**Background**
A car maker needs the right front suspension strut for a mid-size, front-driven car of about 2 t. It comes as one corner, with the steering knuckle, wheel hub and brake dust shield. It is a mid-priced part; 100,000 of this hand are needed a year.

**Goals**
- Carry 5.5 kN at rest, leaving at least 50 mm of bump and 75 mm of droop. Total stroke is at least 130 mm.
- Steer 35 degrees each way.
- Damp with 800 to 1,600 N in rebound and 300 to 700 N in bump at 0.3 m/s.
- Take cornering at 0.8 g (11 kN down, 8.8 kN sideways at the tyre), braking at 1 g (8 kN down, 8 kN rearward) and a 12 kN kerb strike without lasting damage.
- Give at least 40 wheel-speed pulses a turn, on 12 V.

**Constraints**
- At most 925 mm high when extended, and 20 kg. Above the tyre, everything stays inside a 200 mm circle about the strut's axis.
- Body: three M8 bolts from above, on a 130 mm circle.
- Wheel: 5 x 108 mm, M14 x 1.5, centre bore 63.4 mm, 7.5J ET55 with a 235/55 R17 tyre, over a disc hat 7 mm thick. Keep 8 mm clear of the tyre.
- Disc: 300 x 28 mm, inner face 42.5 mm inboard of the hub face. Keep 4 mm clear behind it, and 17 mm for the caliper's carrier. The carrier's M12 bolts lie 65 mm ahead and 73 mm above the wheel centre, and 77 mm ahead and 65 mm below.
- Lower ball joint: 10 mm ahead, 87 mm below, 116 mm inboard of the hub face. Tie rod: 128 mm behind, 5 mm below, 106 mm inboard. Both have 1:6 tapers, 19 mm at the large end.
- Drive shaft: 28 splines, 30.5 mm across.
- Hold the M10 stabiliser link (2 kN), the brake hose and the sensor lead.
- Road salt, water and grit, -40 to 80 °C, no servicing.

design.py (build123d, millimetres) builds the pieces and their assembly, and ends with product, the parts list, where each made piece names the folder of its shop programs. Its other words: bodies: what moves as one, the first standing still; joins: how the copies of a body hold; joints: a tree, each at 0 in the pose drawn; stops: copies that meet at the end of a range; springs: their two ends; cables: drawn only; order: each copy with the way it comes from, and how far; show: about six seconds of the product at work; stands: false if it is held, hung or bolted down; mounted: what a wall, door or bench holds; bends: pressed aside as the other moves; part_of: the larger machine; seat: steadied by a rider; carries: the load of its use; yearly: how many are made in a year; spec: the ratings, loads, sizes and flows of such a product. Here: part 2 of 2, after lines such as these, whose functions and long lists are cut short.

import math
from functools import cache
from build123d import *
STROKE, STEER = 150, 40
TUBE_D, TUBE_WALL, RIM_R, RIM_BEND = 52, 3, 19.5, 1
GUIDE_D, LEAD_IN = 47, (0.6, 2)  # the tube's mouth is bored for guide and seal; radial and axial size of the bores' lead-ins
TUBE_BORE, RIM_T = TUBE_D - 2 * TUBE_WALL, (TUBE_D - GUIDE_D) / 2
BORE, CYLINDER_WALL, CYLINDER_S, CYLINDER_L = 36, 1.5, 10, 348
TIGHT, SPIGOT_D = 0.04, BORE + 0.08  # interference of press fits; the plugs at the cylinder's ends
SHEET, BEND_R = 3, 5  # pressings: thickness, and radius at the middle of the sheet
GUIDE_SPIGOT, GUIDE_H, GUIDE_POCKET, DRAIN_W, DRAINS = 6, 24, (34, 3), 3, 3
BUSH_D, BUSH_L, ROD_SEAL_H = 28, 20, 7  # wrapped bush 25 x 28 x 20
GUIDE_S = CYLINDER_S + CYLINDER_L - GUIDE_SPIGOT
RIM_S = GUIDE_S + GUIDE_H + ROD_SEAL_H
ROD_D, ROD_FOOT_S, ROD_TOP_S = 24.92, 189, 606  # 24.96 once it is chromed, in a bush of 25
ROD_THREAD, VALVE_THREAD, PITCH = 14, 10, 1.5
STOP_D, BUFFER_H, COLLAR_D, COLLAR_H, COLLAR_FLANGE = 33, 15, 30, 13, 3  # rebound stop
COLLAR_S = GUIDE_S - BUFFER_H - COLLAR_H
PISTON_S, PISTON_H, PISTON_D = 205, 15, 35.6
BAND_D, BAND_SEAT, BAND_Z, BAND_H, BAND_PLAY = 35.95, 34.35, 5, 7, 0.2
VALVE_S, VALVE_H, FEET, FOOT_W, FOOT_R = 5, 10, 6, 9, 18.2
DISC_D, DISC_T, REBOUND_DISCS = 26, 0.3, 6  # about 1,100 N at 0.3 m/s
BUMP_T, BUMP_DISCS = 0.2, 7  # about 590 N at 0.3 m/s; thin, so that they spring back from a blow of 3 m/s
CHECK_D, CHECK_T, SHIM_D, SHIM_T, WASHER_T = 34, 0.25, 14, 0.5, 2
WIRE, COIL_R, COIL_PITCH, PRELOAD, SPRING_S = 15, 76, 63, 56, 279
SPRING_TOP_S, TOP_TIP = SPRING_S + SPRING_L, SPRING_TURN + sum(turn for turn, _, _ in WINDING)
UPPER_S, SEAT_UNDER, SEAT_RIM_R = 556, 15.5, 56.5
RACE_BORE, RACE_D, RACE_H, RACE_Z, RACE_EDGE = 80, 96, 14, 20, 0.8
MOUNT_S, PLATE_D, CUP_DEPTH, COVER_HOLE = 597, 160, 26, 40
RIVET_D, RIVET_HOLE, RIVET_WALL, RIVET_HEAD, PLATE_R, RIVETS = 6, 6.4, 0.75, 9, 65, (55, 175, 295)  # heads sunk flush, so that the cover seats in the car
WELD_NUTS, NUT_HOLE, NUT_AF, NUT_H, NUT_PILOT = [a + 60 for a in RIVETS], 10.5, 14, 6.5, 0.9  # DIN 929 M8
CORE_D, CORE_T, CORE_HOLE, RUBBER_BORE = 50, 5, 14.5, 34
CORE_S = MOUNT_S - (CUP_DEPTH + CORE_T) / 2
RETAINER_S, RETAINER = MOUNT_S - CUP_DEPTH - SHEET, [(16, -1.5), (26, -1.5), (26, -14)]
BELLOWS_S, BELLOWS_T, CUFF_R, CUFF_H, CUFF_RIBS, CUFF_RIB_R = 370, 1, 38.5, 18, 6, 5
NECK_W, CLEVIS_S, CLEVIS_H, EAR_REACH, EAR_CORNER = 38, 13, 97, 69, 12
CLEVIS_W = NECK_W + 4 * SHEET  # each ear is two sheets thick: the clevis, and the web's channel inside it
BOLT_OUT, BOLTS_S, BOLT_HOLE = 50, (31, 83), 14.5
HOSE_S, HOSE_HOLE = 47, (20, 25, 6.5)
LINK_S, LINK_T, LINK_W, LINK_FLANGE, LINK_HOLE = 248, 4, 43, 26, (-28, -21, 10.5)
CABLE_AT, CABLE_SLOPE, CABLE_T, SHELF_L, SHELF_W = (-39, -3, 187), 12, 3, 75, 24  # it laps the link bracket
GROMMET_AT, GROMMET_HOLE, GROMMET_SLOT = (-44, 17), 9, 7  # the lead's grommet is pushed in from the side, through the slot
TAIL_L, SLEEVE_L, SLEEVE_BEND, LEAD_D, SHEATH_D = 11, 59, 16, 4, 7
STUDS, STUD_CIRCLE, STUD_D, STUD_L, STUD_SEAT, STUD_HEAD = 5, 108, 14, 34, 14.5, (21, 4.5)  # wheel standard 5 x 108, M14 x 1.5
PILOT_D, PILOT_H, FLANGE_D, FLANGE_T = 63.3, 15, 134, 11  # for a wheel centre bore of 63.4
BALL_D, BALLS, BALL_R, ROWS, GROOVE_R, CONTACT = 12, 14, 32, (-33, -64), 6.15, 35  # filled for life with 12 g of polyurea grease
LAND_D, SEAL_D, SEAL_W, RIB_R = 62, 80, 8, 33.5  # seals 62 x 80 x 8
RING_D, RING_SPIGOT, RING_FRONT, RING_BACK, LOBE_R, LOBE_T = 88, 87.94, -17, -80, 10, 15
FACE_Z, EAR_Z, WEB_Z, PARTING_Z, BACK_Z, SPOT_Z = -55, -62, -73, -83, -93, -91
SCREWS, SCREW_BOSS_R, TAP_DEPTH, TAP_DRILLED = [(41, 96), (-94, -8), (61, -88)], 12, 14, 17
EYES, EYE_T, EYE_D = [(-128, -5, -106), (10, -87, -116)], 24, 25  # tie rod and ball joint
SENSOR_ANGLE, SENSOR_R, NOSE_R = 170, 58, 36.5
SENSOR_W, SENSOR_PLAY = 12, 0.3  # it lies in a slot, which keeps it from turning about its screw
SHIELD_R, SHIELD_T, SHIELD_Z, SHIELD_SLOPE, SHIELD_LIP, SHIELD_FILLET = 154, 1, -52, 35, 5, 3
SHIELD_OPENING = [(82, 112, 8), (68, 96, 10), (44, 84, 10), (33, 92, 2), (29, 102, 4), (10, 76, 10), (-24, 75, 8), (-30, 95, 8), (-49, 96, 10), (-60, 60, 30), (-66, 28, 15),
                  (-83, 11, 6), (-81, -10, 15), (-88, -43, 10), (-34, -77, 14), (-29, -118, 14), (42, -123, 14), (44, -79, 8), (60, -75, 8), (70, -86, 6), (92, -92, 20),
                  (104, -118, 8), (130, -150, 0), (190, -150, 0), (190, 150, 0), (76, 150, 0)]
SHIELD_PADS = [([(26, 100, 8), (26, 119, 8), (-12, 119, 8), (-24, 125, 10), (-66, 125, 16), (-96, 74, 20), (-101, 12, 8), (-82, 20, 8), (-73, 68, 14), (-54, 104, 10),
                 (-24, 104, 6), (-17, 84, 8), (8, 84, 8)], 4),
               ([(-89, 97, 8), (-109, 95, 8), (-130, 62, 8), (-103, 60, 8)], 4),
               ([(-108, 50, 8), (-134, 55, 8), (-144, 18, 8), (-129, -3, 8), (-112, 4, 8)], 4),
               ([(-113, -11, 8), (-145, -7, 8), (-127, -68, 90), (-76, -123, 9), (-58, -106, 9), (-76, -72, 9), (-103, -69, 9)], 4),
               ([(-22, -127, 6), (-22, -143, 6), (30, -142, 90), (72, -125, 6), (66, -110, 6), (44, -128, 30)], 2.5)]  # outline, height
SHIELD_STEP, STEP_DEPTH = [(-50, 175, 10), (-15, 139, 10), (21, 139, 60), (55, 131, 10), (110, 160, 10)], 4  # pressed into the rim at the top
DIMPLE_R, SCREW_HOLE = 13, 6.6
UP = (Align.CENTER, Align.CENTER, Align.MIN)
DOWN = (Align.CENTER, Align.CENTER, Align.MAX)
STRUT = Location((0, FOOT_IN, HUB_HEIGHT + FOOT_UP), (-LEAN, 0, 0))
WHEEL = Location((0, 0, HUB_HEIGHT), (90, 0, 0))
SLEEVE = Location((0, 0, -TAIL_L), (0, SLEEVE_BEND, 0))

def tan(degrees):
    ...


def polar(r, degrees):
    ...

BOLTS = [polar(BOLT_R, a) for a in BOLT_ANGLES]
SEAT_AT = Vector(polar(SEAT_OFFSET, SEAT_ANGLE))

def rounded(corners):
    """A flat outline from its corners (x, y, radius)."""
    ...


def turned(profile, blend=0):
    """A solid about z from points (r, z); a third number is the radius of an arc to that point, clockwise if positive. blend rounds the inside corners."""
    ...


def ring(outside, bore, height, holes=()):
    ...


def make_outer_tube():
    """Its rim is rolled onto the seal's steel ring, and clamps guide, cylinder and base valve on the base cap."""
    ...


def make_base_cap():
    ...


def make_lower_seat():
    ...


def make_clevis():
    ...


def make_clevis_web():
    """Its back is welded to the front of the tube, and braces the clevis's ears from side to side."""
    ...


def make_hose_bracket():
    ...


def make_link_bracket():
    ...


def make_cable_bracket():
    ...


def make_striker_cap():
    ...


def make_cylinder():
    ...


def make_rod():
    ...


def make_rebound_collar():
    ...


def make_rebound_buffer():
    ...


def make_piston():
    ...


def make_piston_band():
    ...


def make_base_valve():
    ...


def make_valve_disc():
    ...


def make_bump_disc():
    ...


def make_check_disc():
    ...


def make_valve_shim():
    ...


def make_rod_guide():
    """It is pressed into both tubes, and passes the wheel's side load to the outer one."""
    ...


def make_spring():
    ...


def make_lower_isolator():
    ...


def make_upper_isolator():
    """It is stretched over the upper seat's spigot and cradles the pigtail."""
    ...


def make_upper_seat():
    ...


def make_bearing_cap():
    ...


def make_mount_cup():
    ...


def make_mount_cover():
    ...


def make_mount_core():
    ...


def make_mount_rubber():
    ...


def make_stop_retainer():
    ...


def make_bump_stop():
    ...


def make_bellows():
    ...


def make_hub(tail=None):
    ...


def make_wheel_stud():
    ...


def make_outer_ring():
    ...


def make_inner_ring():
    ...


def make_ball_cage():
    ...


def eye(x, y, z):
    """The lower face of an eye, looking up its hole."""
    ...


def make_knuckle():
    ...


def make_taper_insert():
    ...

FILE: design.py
def shield_form(depth):
    """All that lies behind the shield's front face (depth 0) or back face (depth SHIELD_T)."""
    inset, run = depth * tan(SHIELD_SLOPE / 2), SHIELD_LIP / tan(SHIELD_SLOPE)
    edge, dip = SHIELD_R - run - inset, SHIELD_Z - SHIELD_T - FACE_Z
    with BuildPart() as form:
        add(turned([(0, -20), (edge + 20 / tan(SHIELD_SLOPE), -20), (edge, 0), (0, 0)]))
        for outline, height in SHIELD_PADS:
            with BuildSketch():
                add(rounded(outline))
                if depth:
                    offset(amount=-inset)
            extrude(amount=height, taper=90 - SHIELD_SLOPE)
        feet = [e for wire in form.faces().filter_by(Plane.XY).sort_by(Axis.Z)[1].inner_wires() for e in wire.edges()]
        fillet(feet, SHIELD_FILLET - SHIELD_T + depth)
        fillet([e for top in form.faces().filter_by(Plane.XY).sort_by(Axis.Z)[1:] for e in top.outer_wire().edges()], SHIELD_FILLET - depth)
        with BuildSketch():
            add(rounded(SHIELD_STEP))
            if depth:
                offset(amount=inset)
        extrude(amount=-STEP_DEPTH, taper=90 - SHIELD_SLOPE, mode=Mode.SUBTRACT)
        with Locations(SCREWS):
            Cone(DIMPLE_R + inset - dip / tan(SHIELD_SLOPE), DIMPLE_R + inset, dip, align=DOWN, mode=Mode.SUBTRACT)
    return form.part.moved(Pos(Z=-depth))


def shield_outline():
    with BuildSketch() as outline:
        Circle(SHIELD_R)
        add(rounded(SHIELD_OPENING), mode=Mode.SUBTRACT)
        fillet(outline.vertices().filter_by(lambda v: v.X < SHIELD_R - 1 < Vector(v).length), 6)
    return outline.sketch


def make_dust_shield():
    with BuildPart() as shield:
        add(shield_form(0))
        add(shield_form(SHIELD_T), mode=Mode.SUBTRACT)
        extrude(shield_outline(), 15, both=True, mode=Mode.INTERSECT)
        with Locations(SCREWS):
            Hole(SCREW_HOLE / 2)
    return shield.part


# ---- Bought parts

def hexagon(flats, height, flange=0):
    with BuildPart() as head:
        with BuildSketch():
            RegularPolygon(flats / 2, 6, major_radius=False)
        extrude(amount=height)
        Cone(0.475 * flats + height / tan(30), 0.475 * flats, height, align=UP, mode=Mode.INTERSECT)
        if flange:
            add(turned([(0, 0), (flange / 2, 0), (flange / 2, 2), (flats / 2, 4), (0, 4)]))
    return head.part


def make_bolt(d, length, *head):
    with BuildPart() as bolt:
        add(hexagon(*head))
        Cylinder(d / 2, length, align=DOWN)
        chamfer(bolt.edges().sort_by(Axis.Z)[0], d / 12)
    return bolt.part


def make_nut(d, *head):
    with BuildPart() as nut:
        add(hexagon(*head))
        Hole(d / 2)
    return nut.part


def make_button_screw(length):
    with BuildPart() as screw:
        add(turned([(0, -length), (2.4, -length), (3, 0.6 - length), (3, 0), (5.25, 0), (5.25, 0.5), (2.3, 3.3, -6), (0, 3.3)]))
        with BuildSketch(Plane.XY.offset(3.3)):
            RegularPolygon(2, 6, major_radius=False)
        extrude(amount=-2.2, mode=Mode.SUBTRACT)
    return screw.part


def make_ball():
    with BuildPart() as ball:
        Sphere(BALL_D / 2)
    return ball.part


def make_weld_nut():
    with BuildPart() as nut:
        add(hexagon(NUT_AF, NUT_H - NUT_PILOT))
        Cylinder(NUT_HOLE / 2 - 0.05, NUT_PILOT, align=DOWN)
        Hole(4)  # M8
    return nut.part


def make_hub_seal():
    """Its grease lip and two dust lips run on the hub's hardened and ground land."""
    a, b, w = LAND_D / 2 - 0.6, SEAL_D / 2, SEAL_W
    lips = [p for z in (w - 1, w - 3.5, w - 6) for p in ((a + 3, z + 1), (a, z), (a + 0.3, z - 0.6), (a + 3, z - 0.6))]
    return turned([(b - 1.2, 0), (b, 0), (b, w - 1), (b - 1, w), *lips, (a + 4.5, w - 6.6), (a + 4.5, 6.3), (b - 1.2, 6.3)])


def make_encoder_seal():
    """The standing half of a cassette seal: its grease lip, dust lip and axial lip all run on the encoder ring."""
    a, b, w = LAND_D / 2, SEAL_D / 2, SEAL_W
    return turned([(b - 1.2, 0), (b, 0), (b, w - 1), (b - 1, w), (a + 2, w), (a + 0.2, w - 1), (a + 1.8, 6.2), (a + 0.2, 4.2), (a + 1, 3.8), (a + 2.8, 5.6),
                   (a + 5, 1), (a + 5.8, 1.4), (a + 4.2, 6.3), (b - 1.2, 6.3)])


def make_encoder_ring():
    """The turning half: a stainless slinger with the encoder's poles on its face."""
    a, b, w = LAND_D / 2 - TIGHT, SEAL_D / 2 - 1.6, SEAL_W - 0.5
    return turned([(a, 0), (b, 0), (b, 1.4), (a + 0.6, 1.4), (a + 0.6, w), (a, w)])


def make_race(outside, height):
    with BuildPart() as race:
        add(ring(outside, RACE_BORE, height))
        chamfer(race.edges().filter_by(GeomType.CIRCLE), RACE_EDGE)
    return race.part


def make_rivet():
    r, bore, head, rim = RIVET_D / 2, RIVET_D / 2 - RIVET_WALL, RIVET_HEAD / 2, -SHEET - RIVET_WALL
    return turned([(bore, rim), (head, rim), (head, -SHEET), (r, -SHEET), (r, SHEET + r - head), (head, SHEET), (bore, SHEET)])


def make_rod_seal():
    """Its lips and its rim are bonded on a steel ring, which bears the clamp of the tube's rim; the ring is inside it"""
    lip, outer, h = ROD_D / 2 - 0.2, GUIDE_D / 2 + 0.2, ROD_SEAL_H
    return turned([(lip, 0), (outer - 0.6, 0), (outer, 1.5), (outer, h - 1.2), (outer - 1.2, h), (lip + 4, h), (lip + 2, h + 2), (lip, h + 2), (lip + 1, h / 2)])


def make_speed_sensor():
    reach = NOSE_R - SENSOR_R
    with BuildPart() as sensor:
        with BuildSketch():
            SlotCenterPoint((reach / 2, 0), (0, 0), SENSOR_W)
        extrude(amount=6)
        with Locations((reach, 0, 6)):
            Cylinder(5, 6 + RING_BACK - SPOT_Z - 1, align=DOWN)
        Hole(SCREW_HOLE / 2)
    return sensor.part

def make_grommet():
    """It is moulded on the sensor's lead, with the sleeve that hangs below it."""
    neck, t, end = GROMMET_HOLE / 2, CABLE_T, -SLEEVE_L
    with BuildPart() as grommet:
        add(turned([(0, -TAIL_L), (4, -TAIL_L), (5, -3), (6.5, -2), (6.5, 0), (neck, 0), (neck, t), (6.5, t), (5.5, t + 2), (2.5, t + 2), (2.5, -7), (0, -7)]))
        add(SLEEVE * turned([(0, 2), (2.5, 2), (2.5, -14), (3.8, -15), (4.5, end + 9), (7, end + 7), (7, end + 2), (5, end), (0, end)]))
    return grommet.part


def make_plug():
    with BuildPart() as plug:
        Box(11, 10, 19, align=UP)
        fillet(plug.edges().filter_by(Axis.Z), 3)
        Cylinder(2.55, 10, align=DOWN)
        with Locations((0, 0, 19)):
            Box(7.5, 5, 9, align=DOWN, mode=Mode.SUBTRACT)
    return plug.part


def level(s, flip=False):
    return STRUT * Location((0, 0, s), (180 * flip, 0, 0))


def wheel(x, y, z, flip=False):
    return WHEEL * Location((x, y, z), (180 * flip, 0, 0))


VALVE_TOP_S, PISTON_TOP_S = VALVE_S + VALVE_H, PISTON_S + PISTON_H
STACK_S = PISTON_S - REBOUND_DISCS * DISC_T
SHIMS_S = [VALVE_S - BUMP_DISCS * BUMP_T - SHIM_T, VALVE_TOP_S + CHECK_T, STACK_S - SHIM_T, PISTON_TOP_S + CHECK_T]
WASHERS_S = [s + (SHIM_T if k % 2 else -WASHER_T) for k, s in enumerate(SHIMS_S)]
CABLE_PLACE = STRUT * Pos(CABLE_AT) * Rot(X=90) * Rot(Z=CABLE_SLOPE) * Pos(Z=-CABLE_T)
GROMMET_PLACE = CABLE_PLACE * Location((GROMMET_AT[0], -2 * CABLE_T, GROMMET_AT[1]), (-90, 0, 0))
SENSOR_PLACE = wheel(*polar(SENSOR_R, SENSOR_ANGLE), SPOT_Z) * Rot(Z=SENSOR_ANGLE) * Rot(X=180)

if __name__ == "__main__":
    valve_disc, bump_disc, check, shim, washer = make_valve_disc(), make_bump_disc(), make_check_disc(), make_valve_shim(), ring(20, 10.5, WASHER_T)
    stud, ball, cage, screw = make_wheel_stud(), make_ball(), make_ball_cage(), make_button_screw(12)
    valve_nut, strut_nut, weld_nut, rivet, taper_insert = make_nut(10, 16, 8.4), make_nut(14, 21, 14, 29.9), make_weld_nut(), make_rivet(), make_taper_insert()
    strut_bolt, bearing_bolt = make_bolt(14, 80, 18, 12.8, 30.5), make_bolt(12, 50, 16, 11.5, 26.6)
    assembly = Compound(children=[
        level(0) * make_outer_tube(),  # Outer tube-1
        level(0) * make_base_cap(),  # Base cap-1
        level(SPRING_S) * make_lower_seat(),  # Lower seat-1
        level(CLEVIS_S) * make_clevis(),  # Clevis-1
        level(CLEVIS_S) * make_clevis_web(),  # Clevis web-1
        STRUT * Location((TUBE_D / 2 + SHEET, SHEET, HOSE_S), (90, 0, 0)) * make_hose_bracket(),  # Hose bracket-1
        STRUT * Location((-TUBE_D / 2, LINK_T, LINK_S), (90, 0, 0)) * make_link_bracket(),  # Link bracket-1
        CABLE_PLACE * make_cable_bracket(),  # Cable bracket-1
        level(RIM_S + RIM_T) * make_striker_cap(),  # Striker cap-1
        level(CYLINDER_S) * make_cylinder(),  # Cylinder-1
        level(VALVE_S) * make_base_valve(),  # Base valve-1
        level(WASHERS_S[0], True) * make_bolt(10, 25, 16, 6.4),  # Valve bolt-1
        level(WASHERS_S[1] + WASHER_T) * valve_nut,  # Valve nut, thread lock-1
        level(WASHERS_S[2], True) * valve_nut,  # Valve nut, thread lock-2
        *[level(VALVE_S - (k + 1) * BUMP_T) * bump_disc for k in range(BUMP_DISCS)],  # Bump disc
        *[level(PISTON_S - (k + 1) * DISC_T) * valve_disc for k in range(REBOUND_DISCS)],  # Valve disc
        *[level(s) * check for s in (VALVE_TOP_S, PISTON_TOP_S)],  # Check disc
        *[level(s) * shim for s in SHIMS_S],  # Valve shim
        *[level(s) * washer for s in WASHERS_S],  # Stop washer
        level(0) * make_rod(),  # Rod-1
        level(PISTON_S) * make_piston(),  # Piston-1
        level(PISTON_S + BAND_Z) * make_piston_band(),  # Piston band-1
        level(COLLAR_S) * make_rebound_collar(),  # Rebound collar-1
        level(GUIDE_S - BUFFER_H) * make_rebound_buffer(),  # Rebound buffer-1
        level(GUIDE_S) * make_rod_guide(),  # Rod guide-1
        level(GUIDE_S) * ring(BUSH_D, 25, BUSH_L),  # Guide bush-1
        level(GUIDE_S + GUIDE_H) * make_rod_seal(),  # Rod seal-1
        level(SPRING_S) * Pos(SEAT_AT) * make_lower_isolator(),  # Lower isolator-1
        level(SPRING_S) * make_spring(),  # Spring-1
        level(UPPER_S) * make_upper_isolator(),  # Upper isolator-1
        level(UPPER_S) * make_upper_seat(),  # Upper seat-1
        level(BELLOWS_S) * make_bellows(),  # Bellows-1
        level(UPPER_S + RACE_Z) * make_race(RACE_D + 8.5, 3),  # Lower race-1
        level(UPPER_S + RACE_Z + 3) * make_race(RACE_D, RACE_H - 3),  # Upper race-1
        level(UPPER_S) * make_bearing_cap(),  # Bearing cap-1
        level(RETAINER_S) * make_stop_retainer(),  # Stop retainer-1
        level(RETAINER_S - SHEET) * make_bump_stop(),  # Bump stop-1
        level(MOUNT_S) * make_mount_cup(),  # Mount cup-1
        *[level(MOUNT_S - SHEET) * Rot(Z=a) * Location((PLATE_R, 0, 0), (180, 0, 30)) * weld_nut for a in WELD_NUTS],  # Weld nut
        level(MOUNT_S) * make_mount_cover(),  # Mount cover-1
        *[level(MOUNT_S) * Pos(polar(PLATE_R, a)) * rivet for a in RIVETS],  # Rivet
        level(CORE_S) * make_mount_core(),  # Mount core-1
        level(CORE_S) * make_mount_rubber(),  # Mount rubber-1
        level(CORE_S + CORE_T) * strut_nut,  # Rod lock nut-1
        WHEEL * make_knuckle(),  # Knuckle-1
        *[WHEEL * eye(*at) * taper_insert for at in EYES],  # Taper insert
        *[STRUT * Location((CLEVIS_W / 2, -BOLT_OUT, s), (0, 90, 0)) * strut_bolt for s in BOLTS_S],  # Strut bolt
        *[STRUT * Location((-CLEVIS_W / 2, -BOLT_OUT, s), (0, -90, 0)) * strut_nut for s in BOLTS_S],  # Strut lock nut
        wheel(0, 0, SHIELD_Z) * make_dust_shield(),  # Dust shield-1
        *[wheel(*at, FACE_Z + SHIELD_T) * screw for at in SCREWS],  # Shield screw, thread lock
        WHEEL * make_outer_ring(),  # Outer ring-1
        *[wheel(*at, SPOT_Z, True) * bearing_bolt for at in BOLTS],  # Bearing bolt, thread lock
        WHEEL * make_hub(),  # Hub-1
        WHEEL * make_inner_ring(),  # Inner ring-1
        *[wheel(*polar(STUD_CIRCLE / 2, k * 360 / STUDS), -FLANGE_T) * stud for k in range(STUDS)],  # Wheel stud
        *[wheel(0, 0, z, flip) * cage for flip, z in enumerate(ROWS)],  # Ball cage
        *[wheel(*polar(BALL_R, 90 + k * 360 / BALLS), z) * ball for z in ROWS for k in range(BALLS)],  # Ball
        wheel(0, 0, RING_FRONT, True) * make_hub_seal(),  # Hub seal-1
        wheel(0, 0, RING_BACK) * make_encoder_seal(),  # Encoder seal-1
        wheel(0, 0, RING_BACK) * make_encoder_ring(),  # Encoder ring-1
        SENSOR_PLACE * make_speed_sensor(),  # Speed sensor-1
        SENSOR_PLACE * Pos(Z=6) * make_button_screw(16),  # Sensor screw, thread lock-1
        GROMMET_PLACE * make_grommet(),  # Grommet-1
        GROMMET_PLACE * Pos(Z=CABLE_T + 2) * make_plug(),  # Sensor plug-1
    ])


def made(name, material, finish, **more):
    return {name: {"folder": name.lower().replace(" ", "_"), "material": material, "finish": finish, **more}}


def bought(name, what, material, finish, grams, **more):
    return {name: {"bought": what, "material": material, "finish": finish, "grams": grams, **more}}


def thread(d, pitch, start, end):
    return {"threads": [{"male": end < 0, "d": d, "pitch": pitch, "from": [0, 0, start], "to": [0, 0, end]}]}


def copies(name, *numbers):
    return [f"{name}-{k}" for k in numbers or [1]]


def put(way, travel, *names):
    return {"put": [n if n[0] == "@" or n[-1].isdigit() else n + "-1" for n in names], "from": list(way), "travel": travel}


def stack(way, travel, *names):
    return [put(way, travel, name) for name in names]


def on_strut(x, y, s):
    return list((STRUT * Pos(x, y, s)).position)


def on(place, *at):
    return list((place * Pos(*at)).position)


RISE, BELOW, RIGHT, LEFT, OUTBOARD, INBOARD = Plane(STRUT).z_dir, -Plane(STRUT).z_dir, (1, 0, 0), (-1, 0, 0), (0, -1, 0), (0, 1, 0)
PAINT, VALVE_NUT, SHIELD_SCREW = "#3b3a38 paint", "Valve nut, thread lock", "Shield screw, thread lock"
STUD_COPIES, RACE = copies("Wheel stud", *range(1, STUDS + 1)), "strut top ball bearing 80 x 104.5 x 14, sealed, 40 kN static"
BUMP_COPIES, DISC_COPIES = copies("Bump disc", *range(1, BUMP_DISCS + 1)), copies("Valve disc", *range(1, REBOUND_DISCS + 1))
BALL_ROWS, BEARING_BOLT = [copies("Ball", *range(k * BALLS + 1, (k + 1) * BALLS + 1)) for k in range(2)], "Bearing bolt, thread lock"
ENCODER_SEAL = "wheel bearing cassette seal 62 x 80 x 8, three nbr lips on a stainless slinger with a magnetic encoder of 48 pole pairs"
SHEATHED = [["strut", on(SENSOR_PLACE, (NOSE_R - SENSOR_R) / 2, 0, 6), [-0.35, 0.8, 0.45]], ["strut", on_strut(-61, -20, 40), [-0.5, 0.3, 0.8]],
            ["strut", on_strut(-80, -20, 75), [-0.3, 0.15, 0.95]]]

product = {
    "name": "Car front suspension strut with knuckle, hub and dust shield",
    "yearly": 100000,
    "part_of": "car", "stands": False, "mounted": ["Mount cover-1"],  # the car also holds the knuckle, by the lower ball joint and the tie rod
    "pieces": {
        **made("Outer tube", "structural steel S355", PAINT, set=True),
        **made("Base cap", "structural steel S355", PAINT),
        **made("Lower seat", "structural steel S355", PAINT),
        **made("Clevis", "structural steel S355", PAINT),
        **made("Clevis web", "structural steel S355", PAINT),
        **made("Hose bracket", "structural steel S355", PAINT),
        **made("Link bracket", "structural steel S355", PAINT),
        **made("Cable bracket", "structural steel S355", PAINT),
        **made("Striker cap", "PA6-GF30", "black plastic"),
        **made("Cylinder", "structural steel S355", "bright steel"),
        **made("Base valve", "sintered steel", "sintered steel"),
        **made("Piston", "sintered steel", "sintered steel"),
        **made("Rod guide", "sintered steel", "sintered steel"),
        **made("Valve disc", "spring steel", "spring steel", flexible=True),
        **made("Bump disc", "spring steel", "spring steel", flexible=True),
        **made("Check disc", "spring steel", "spring steel", flexible=True),
        **made("Valve shim", "spring steel", "spring steel"),
        **made("Rod", "steel C45", "chrome"),
        **made("Rebound collar", "cold-heading steel C10C", "bright steel", set=True),
        **made("Rebound buffer", "TPU", "#d8c9a0 plastic"),
        **made("Lower isolator", "rubber EPDM", "black rubber"),
        **made("Upper isolator", "rubber EPDM", "black rubber"),
        **made("Spring", "spring steel", "#4a4642 paint"),
        **made("Upper seat", "PA6-GF30", "black plastic"),
        **made("Bearing cap", "PA6-GF30", "black plastic"),
        **made("Bellows", "PP", "black plastic", flexible=True),  # a PP-based elastomer
        **made("Bump stop", "foam", "#d8c27a foam"),  # dense microcellular polyurethane
        **made("Mount cup", "structural steel S355", "#3d3431 paint"),
        **made("Stop retainer", "structural steel S355", "#3d3431 paint"),
        **made("Mount cover", "mild steel S235", "#3d3431 paint"),
        **made("Mount core", "structural steel S355", "phosphated steel"),
        **made("Mount rubber", "rubber NR", "black rubber"),
        **made("Knuckle", "aluminium 6110A-T6", "aluminium"),  # ordered with a yield of at least 350 MPa
        **made("Taper insert", "bolt steel 23MnB4", "zinc steel"),
        **made("Dust shield", "steel DC01", "#26242a paint"),
        **made("Outer ring", "steel C45", "blackened steel"),
        **made("Hub", "steel C45", "blackened steel", set=True),  # hard from its seal land to the inner ring's seat; the rolled tail stays soft
        **made("Inner ring", "bearing steel 100Cr6", "ground steel"),
        **made("Wheel stud", "bolt steel 23MnB4", "zinc steel"),
        **made("Ball cage", "PA6-GF30", "#c9b48a plastic"),
        "Ball": {"bought": "BALL 12"},
        "Valve bolt": {"bought": "ISO4017 M10x25"},
        VALVE_NUT: {"bought": "ISO4032 M10"},
        "Stop washer": {"bought": "ISO7089 M10"},
        SHIELD_SCREW: {"bought": "ISO7380 M6x12", "finish": "black zinc flake"},
        "Sensor screw, thread lock": {"bought": "ISO7380 M6x16", "finish": "black zinc flake"},
        **bought("Strut bolt", "hex flange bolt M14 x 80, class 10.9, zinc flake", "steel, class 10.9", "zinc steel", 125, **thread(14, 2, -40, -80)),
        **bought("Strut lock nut", "all-metal flange lock nut M14, class 10, DIN 6927", "steel, class 10", "zinc steel", 35, **thread(14, 2, 0, 14)),
        **bought("Rod lock nut", "all-metal flange lock nut M14 x 1.5, A4-80, waxed, DIN 6927", "stainless steel 316", "stainless steel", 35, **thread(14, PITCH, 0, 14)),
        **bought(BEARING_BOLT, "hex flange bolt M12 x 50, class 10.9, zinc flake, DIN 6921", "steel, class 10.9", "zinc steel", 64, **thread(12, 1.75, -3.5, -50)),
        **bought("Weld nut", "hexagon weld nut M8, DIN 929", "mild steel", "#3d3431 paint", 5, **thread(8, 1.25, -NUT_PILOT, NUT_H - NUT_PILOT)),
        **bought("Rivet", "countersunk tubular rivet 6 x 0.75 x 9", "mild steel", "#3d3431 paint", 1, set=True),
        **bought("Guide bush", "wrapped composite bush 25 x 28 x 20", "mild steel strip with sintered bronze and PTFE lining", "tin-plated steel", 19),
        **bought("Piston band", "PTFE-bronze piston guide ring 36 x 0.8 x 7, scarf cut", "PTFE", "#6b5436 plastic", 2, flexible=True),
        **bought("Rod seal", "shock absorber rod seal 25 x 47 x 7, nbr on a steel ring", "rubber NBR", "black rubber", 30),
        **bought("Hub seal", "wheel bearing seal 62 x 80 x 8, three nbr lips on a steel case", "rubber NBR", "black rubber", 20),
        **bought("Encoder seal", ENCODER_SEAL, "rubber NBR", "black rubber", 20),
        **bought("Encoder ring", ENCODER_SEAL, "stainless steel 430", "#4a3a30 plastic", 19),
        **bought("Lower race", RACE, "bearing steel 100Cr6", "ground steel", 70),
        **bought("Upper race", RACE, "bearing steel 100Cr6", "ground steel", 110),
        **bought("Speed sensor", "two-wire wheel speed sensor 12 V 14 mA with lead", "PA6-GF30", "black plastic", 15),
        **bought("Sensor plug", "sealed two-pin plug of the sensor's lead, 12 V", "PA6-GF30", "black plastic", 5),
        **bought("Grommet", "rubber grommet with sleeve, of the sensor's lead, for a 9 mm hole in 3 mm sheet", "rubber EPDM", "black rubber", 5),
    },
    "bodies": {
        "mount": ["Mount cover-1"],
        "seat": [f"{n}-1" for n in ("Upper seat", "Upper isolator", "Lower race", "Bellows", "Spring")],
        "strut": [f"{n}-1" for n in ("Outer tube", "Base cap", "Lower seat", "Clevis", "Clevis web", "Hose bracket", "Link bracket", "Cable bracket", "Striker cap", "Cylinder",
                                     "Base valve", "Valve bolt", VALVE_NUT, "Check disc", "Rod guide", "Guide bush", "Rod seal", "Lower isolator",
                                     "Knuckle", "Dust shield", "Outer ring", "Hub seal", "Encoder seal", "Speed sensor", "Sensor screw, thread lock", "Grommet",
                                     "Sensor plug")]
                 + [c for n in ("Valve shim", "Stop washer", "Strut bolt", "Strut lock nut", "Ball cage", "Taper insert") for c in copies(n, 1, 2)]
                 + BUMP_COPIES + copies(SHIELD_SCREW, 1, 2, 3) + copies(BEARING_BOLT, 1, 2, 3, 4) + BALL_ROWS[0] + BALL_ROWS[1],
        "hub": ["Hub-1", "Inner ring-1", "Encoder ring-1", *STUD_COPIES],
    },
    "joins": [
        *[[f"{n}-1", "Outer tube-1", "weld"] for n in ("Base cap", "Lower seat", "Clevis", "Clevis web", "Link bracket", "Cable bracket")],  # MIG
        ["Clevis web-1", "Clevis-1", "weld"], ["Hose bracket-1", "Clevis-1", "weld"], ["Cable bracket-1", "Link bracket-1", "weld"],
        *[[c, "Mount cup-1", "weld"] for c in ("Stop retainer-1", *copies("Weld nut", 1, 2, 3))],  # projection welds
        ["Rebound collar-1", "Rod-1", "crimp"], ["Rod guide-1", "Outer tube-1", "press"], *[[c, "Knuckle-1", "press"] for c in copies("Taper insert", 1, 2)],
        ["Base valve-1", "Cylinder-1", "press"], ["Rod guide-1", "Cylinder-1", "press"], ["Guide bush-1", "Rod guide-1", "press"],
        ["Outer tube-1", "Rod seal-1", "stake"], ["Striker cap-1", "Outer tube-1", "press"],
        ["Piston band-1", "Piston-1", "snap"], ["Rebound buffer-1", "Rod-1", "press"], ["Bump stop-1", "Rod-1", "press"],
        *[[c, "Mount cup-1", "stake"] for c in copies("Rivet", 1, 2, 3)],
        ["Mount rubber-1", "Mount core-1", "overmould"], ["Bellows-1", "Upper seat-1", "snap"],
        ["Lower isolator-1", "Lower seat-1", "press"], ["Upper isolator-1", "Upper seat-1", "press"],
        *[[c, "Hub-1", "press"] for c in STUD_COPIES], ["Inner ring-1", "Hub-1", "press"], ["Hub-1", "Inner ring-1", "stake"],
        ["Hub seal-1", "Outer ring-1", "press"], ["Encoder seal-1", "Outer ring-1", "press"], ["Encoder ring-1", "Inner ring-1", "press"],
        *[[c, f"Ball cage-{k}", "snap"] for k, row in enumerate(BALL_ROWS, 1) for c in row],
        ["Grommet-1", "Cable bracket-1", "snap"], ["Sensor plug-1", "Grommet-1", "press"],  # plug and grommet are both moulded on the sensor's lead
    ],
    "joints": [
        # Off the car the strut turns all round. In it, it steers about the line from mount to ball joint, and the rack stops it at 40 degrees
        {"name": "steer", "type": "hinge", "on": "mount", "moves": "seat", "at": on_strut(0, 0, UPPER_S + RACE_Z), "axis": list(RISE)},
        # It is the rod, fast in the mount, that slides and turns in the guide and the cylinder
        {"name": "bump", "type": "slide", "on": "seat", "moves": "strut", "at": on_strut(0, 0, GUIDE_S), "axis": list(RISE), "range": [0, STROKE]},
        {"name": "wheel", "type": "hinge", "on": "strut", "moves": "hub", "at": on(WHEEL, 0, 0, sum(ROWS) / 2), "axis": list(INBOARD)},
    ],
    "stops": [{"joint": "bump", "at": 0, "between": ["Rebound buffer-1", "Rod guide-1"]}, {"joint": "bump", "at": STROKE, "between": ["Bump stop-1", "Striker cap-1"]}],
    "springs": [{"copy": "Spring-1", "from": ["strut", on_strut(0, 0, SPRING_S)], "to": ["seat", on_strut(0, 0, SPRING_TOP_S)]}],
    # The bellows hangs from the upper seat and slides down over cap and tube; its foot lands in the lower seat, on the pigtail, and it folds up in the last 75 mm of bump
    "bends": [["Bump stop-1", "Striker cap-1"], ["Bellows-1", "Lower seat-1"]],
    # The sensor comes with its lead, grommet and plug on it, and they are fitted as one
    "cables": [
        {"d": LEAD_D, "finish": "black rubber", "through": [*SHEATHED, ["strut", on(GROMMET_PLACE * SLEEVE, 0, 0, -SLEEVE_L), list(RISE)]]},
        {"d": SHEATH_D, "finish": "black rubber", "through": SHEATHED},
        {"d": LEAD_D - 1, "finish": "black rubber", "through": [
            SHEATHED[0], ["strut", on_strut(-44, -20, 55), [-0.5, 0.2, 0.85]], ["strut", on_strut(-73, -20, 110), [-0.25, 0.1, 0.95]],
            ["strut", on(GROMMET_PLACE, 0, 0, -TAIL_L), list(Plane(GROMMET_PLACE).z_dir)]]},
    ],

    # A front corner of a 2 t car. The lower arm's 1.6 kN on the ball joint balances it, and leaves 0.8 kN across the rod and 350 N m at the clevis
    "carries": [{"on": ["Hub-1"], "newtons": 5500, "way": [0, 0, 1]}],
    "spec": {"size": [None, None, 838], "grams": 17900, "mates": [["Hub-1", "PCD 108"], ["Wheel stud-1", "M14x1.5"]], "volts": 12, "use": "vehicle, outdoor", "celsius": [-40, 80]},
    # Oil goes in before the guide, gas before the rim is rolled, and grease before the hub's seals; a compressor holds the spring until the rod's nut is tight
    "order": [
        put(RISE, 10, "Outer tube"), put(BELOW, 320, "Lower seat"), put(-Plane(STRUT).y_dir, 60, "Clevis web"), put(BELOW, 130, "Clevis"), put(RIGHT, 30, "Hose bracket"),
        put(LEFT, 30, "Link bracket"), put(LEFT, 30, "Cable bracket"), put(BELOW, 20, "Base cap"),
        {"group": "cylinder", "steps": [
            *stack(BELOW, 30, "Valve bolt"), *stack(RISE, 30, "Stop washer-1", "Valve shim-1", *BUMP_COPIES[::-1], "Base valve"),
            *stack(RISE, 30, "Check disc-1", "Valve shim-2", "Stop washer-2", VALVE_NUT, "Cylinder")]},
        put(RISE, 400, "@cylinder"),
        {"group": "rod", "steps": [
            put(RISE, 10, "Rod"), put(BELOW, 160, "Rebound collar"), put(RISE, 280, "Rebound buffer"),
            *stack(BELOW, 35, "Stop washer-4", "Valve shim-4", "Check disc-2", "Piston", "Piston band", *DISC_COPIES, "Valve shim-3", "Stop washer-3", VALVE_NUT + "-2")]},
        put(RISE, 210, "@rod"),
        {"group": "guide", "steps": stack(RISE, 30, "Rod guide", "Guide bush")},

        *stack(RISE, 340, "@guide", "Rod seal", "Striker cap", "Lower isolator", "Bump stop", "Spring"),
        {"group": "seat", "steps": [put(RISE, 10, "Upper seat"), *stack(BELOW, 30, "Upper isolator", "Bellows"), put(RISE, 30, "Lower race", "Upper race"), put(RISE, 30, "Bearing cap")]},
        put(RISE, 250, "@seat"),
        {"group": "mount", "steps": [put(RISE, 10, "Mount cup"), put(BELOW, 10, "Stop retainer"), put(BELOW, 10, *copies("Weld nut", 1, 2, 3)),
                                     {"group": "core", "steps": stack(RISE, 30, "Mount core", "Mount rubber")},
                                     *stack(RISE, 40, "@core", "Mount cover"), put(RISE, 15, *copies("Rivet", 1, 2, 3))]},
        *stack(RISE, 70, "@mount", "Rod lock nut"),
        {"group": "knuckle", "steps": [
            put(INBOARD, 10, "Knuckle"), put((0, 0, -1), 30, *copies("Taper insert", 1, 2)), put(OUTBOARD, 20, "Dust shield"), put(OUTBOARD, 20, *copies(SHIELD_SCREW, 1, 2, 3)),
            {"group": "hub unit", "steps": [
                *[{"group": f"row {k}", "steps": [put(way, 10, f"Ball cage-{k}"), put(way, 15, *row)]} for k, way, row in zip((1, 2), (OUTBOARD, INBOARD), BALL_ROWS)],
                {"group": "ring", "steps": [put(INBOARD, 10, "Outer ring"), put(OUTBOARD, 40, "@row 1"), put(OUTBOARD, 20, "Hub seal"),
                                            put(INBOARD, 40, "@row 2"), put(INBOARD, 30, "Inner ring"), put(INBOARD, 20, "Encoder seal", "Encoder ring")]},
                {"group": "flange", "steps": [put(INBOARD, 10, "Hub"), put(INBOARD, 60, *STUD_COPIES)]},
                put(OUTBOARD, 10, "@ring"), put(OUTBOARD, 90, "@flange")]},
            put(OUTBOARD, 50, "@hub unit"), put(INBOARD, 60, *copies(BEARING_BOLT, 1, 2, 3, 4)), *stack(INBOARD, 30, "Speed sensor", "Sensor screw, thread lock")]},
        put(-Plane(STRUT).y_dir, 80, "@knuckle"), put(RIGHT, 90, *copies("Strut bolt", 1, 2)), put(LEFT, 50, *copies("Strut lock nut", 1, 2)),
        {"group": "lead", "steps": stack(Plane(GROMMET_PLACE).z_dir, 20, "Grommet", "Sensor plug")}, put(Plane(CABLE_PLACE).z_dir, 25, "@lead"),
    ],
    "show": [
        {"move": {"wheel": 360}, "seconds": 1.2},
        {"move": {"bump": 75, "wheel": 720}, "seconds": 1.2},
        {"move": {"bump": 0, "wheel": 1080}, "seconds": 1.2},
        {"move": {"steer": STEER}, "seconds": 0.8},
        {"move": {"steer": -STEER}, "seconds": 1.2},
        {"move": {"steer": 0}, "seconds": 0.8},
    ],
}
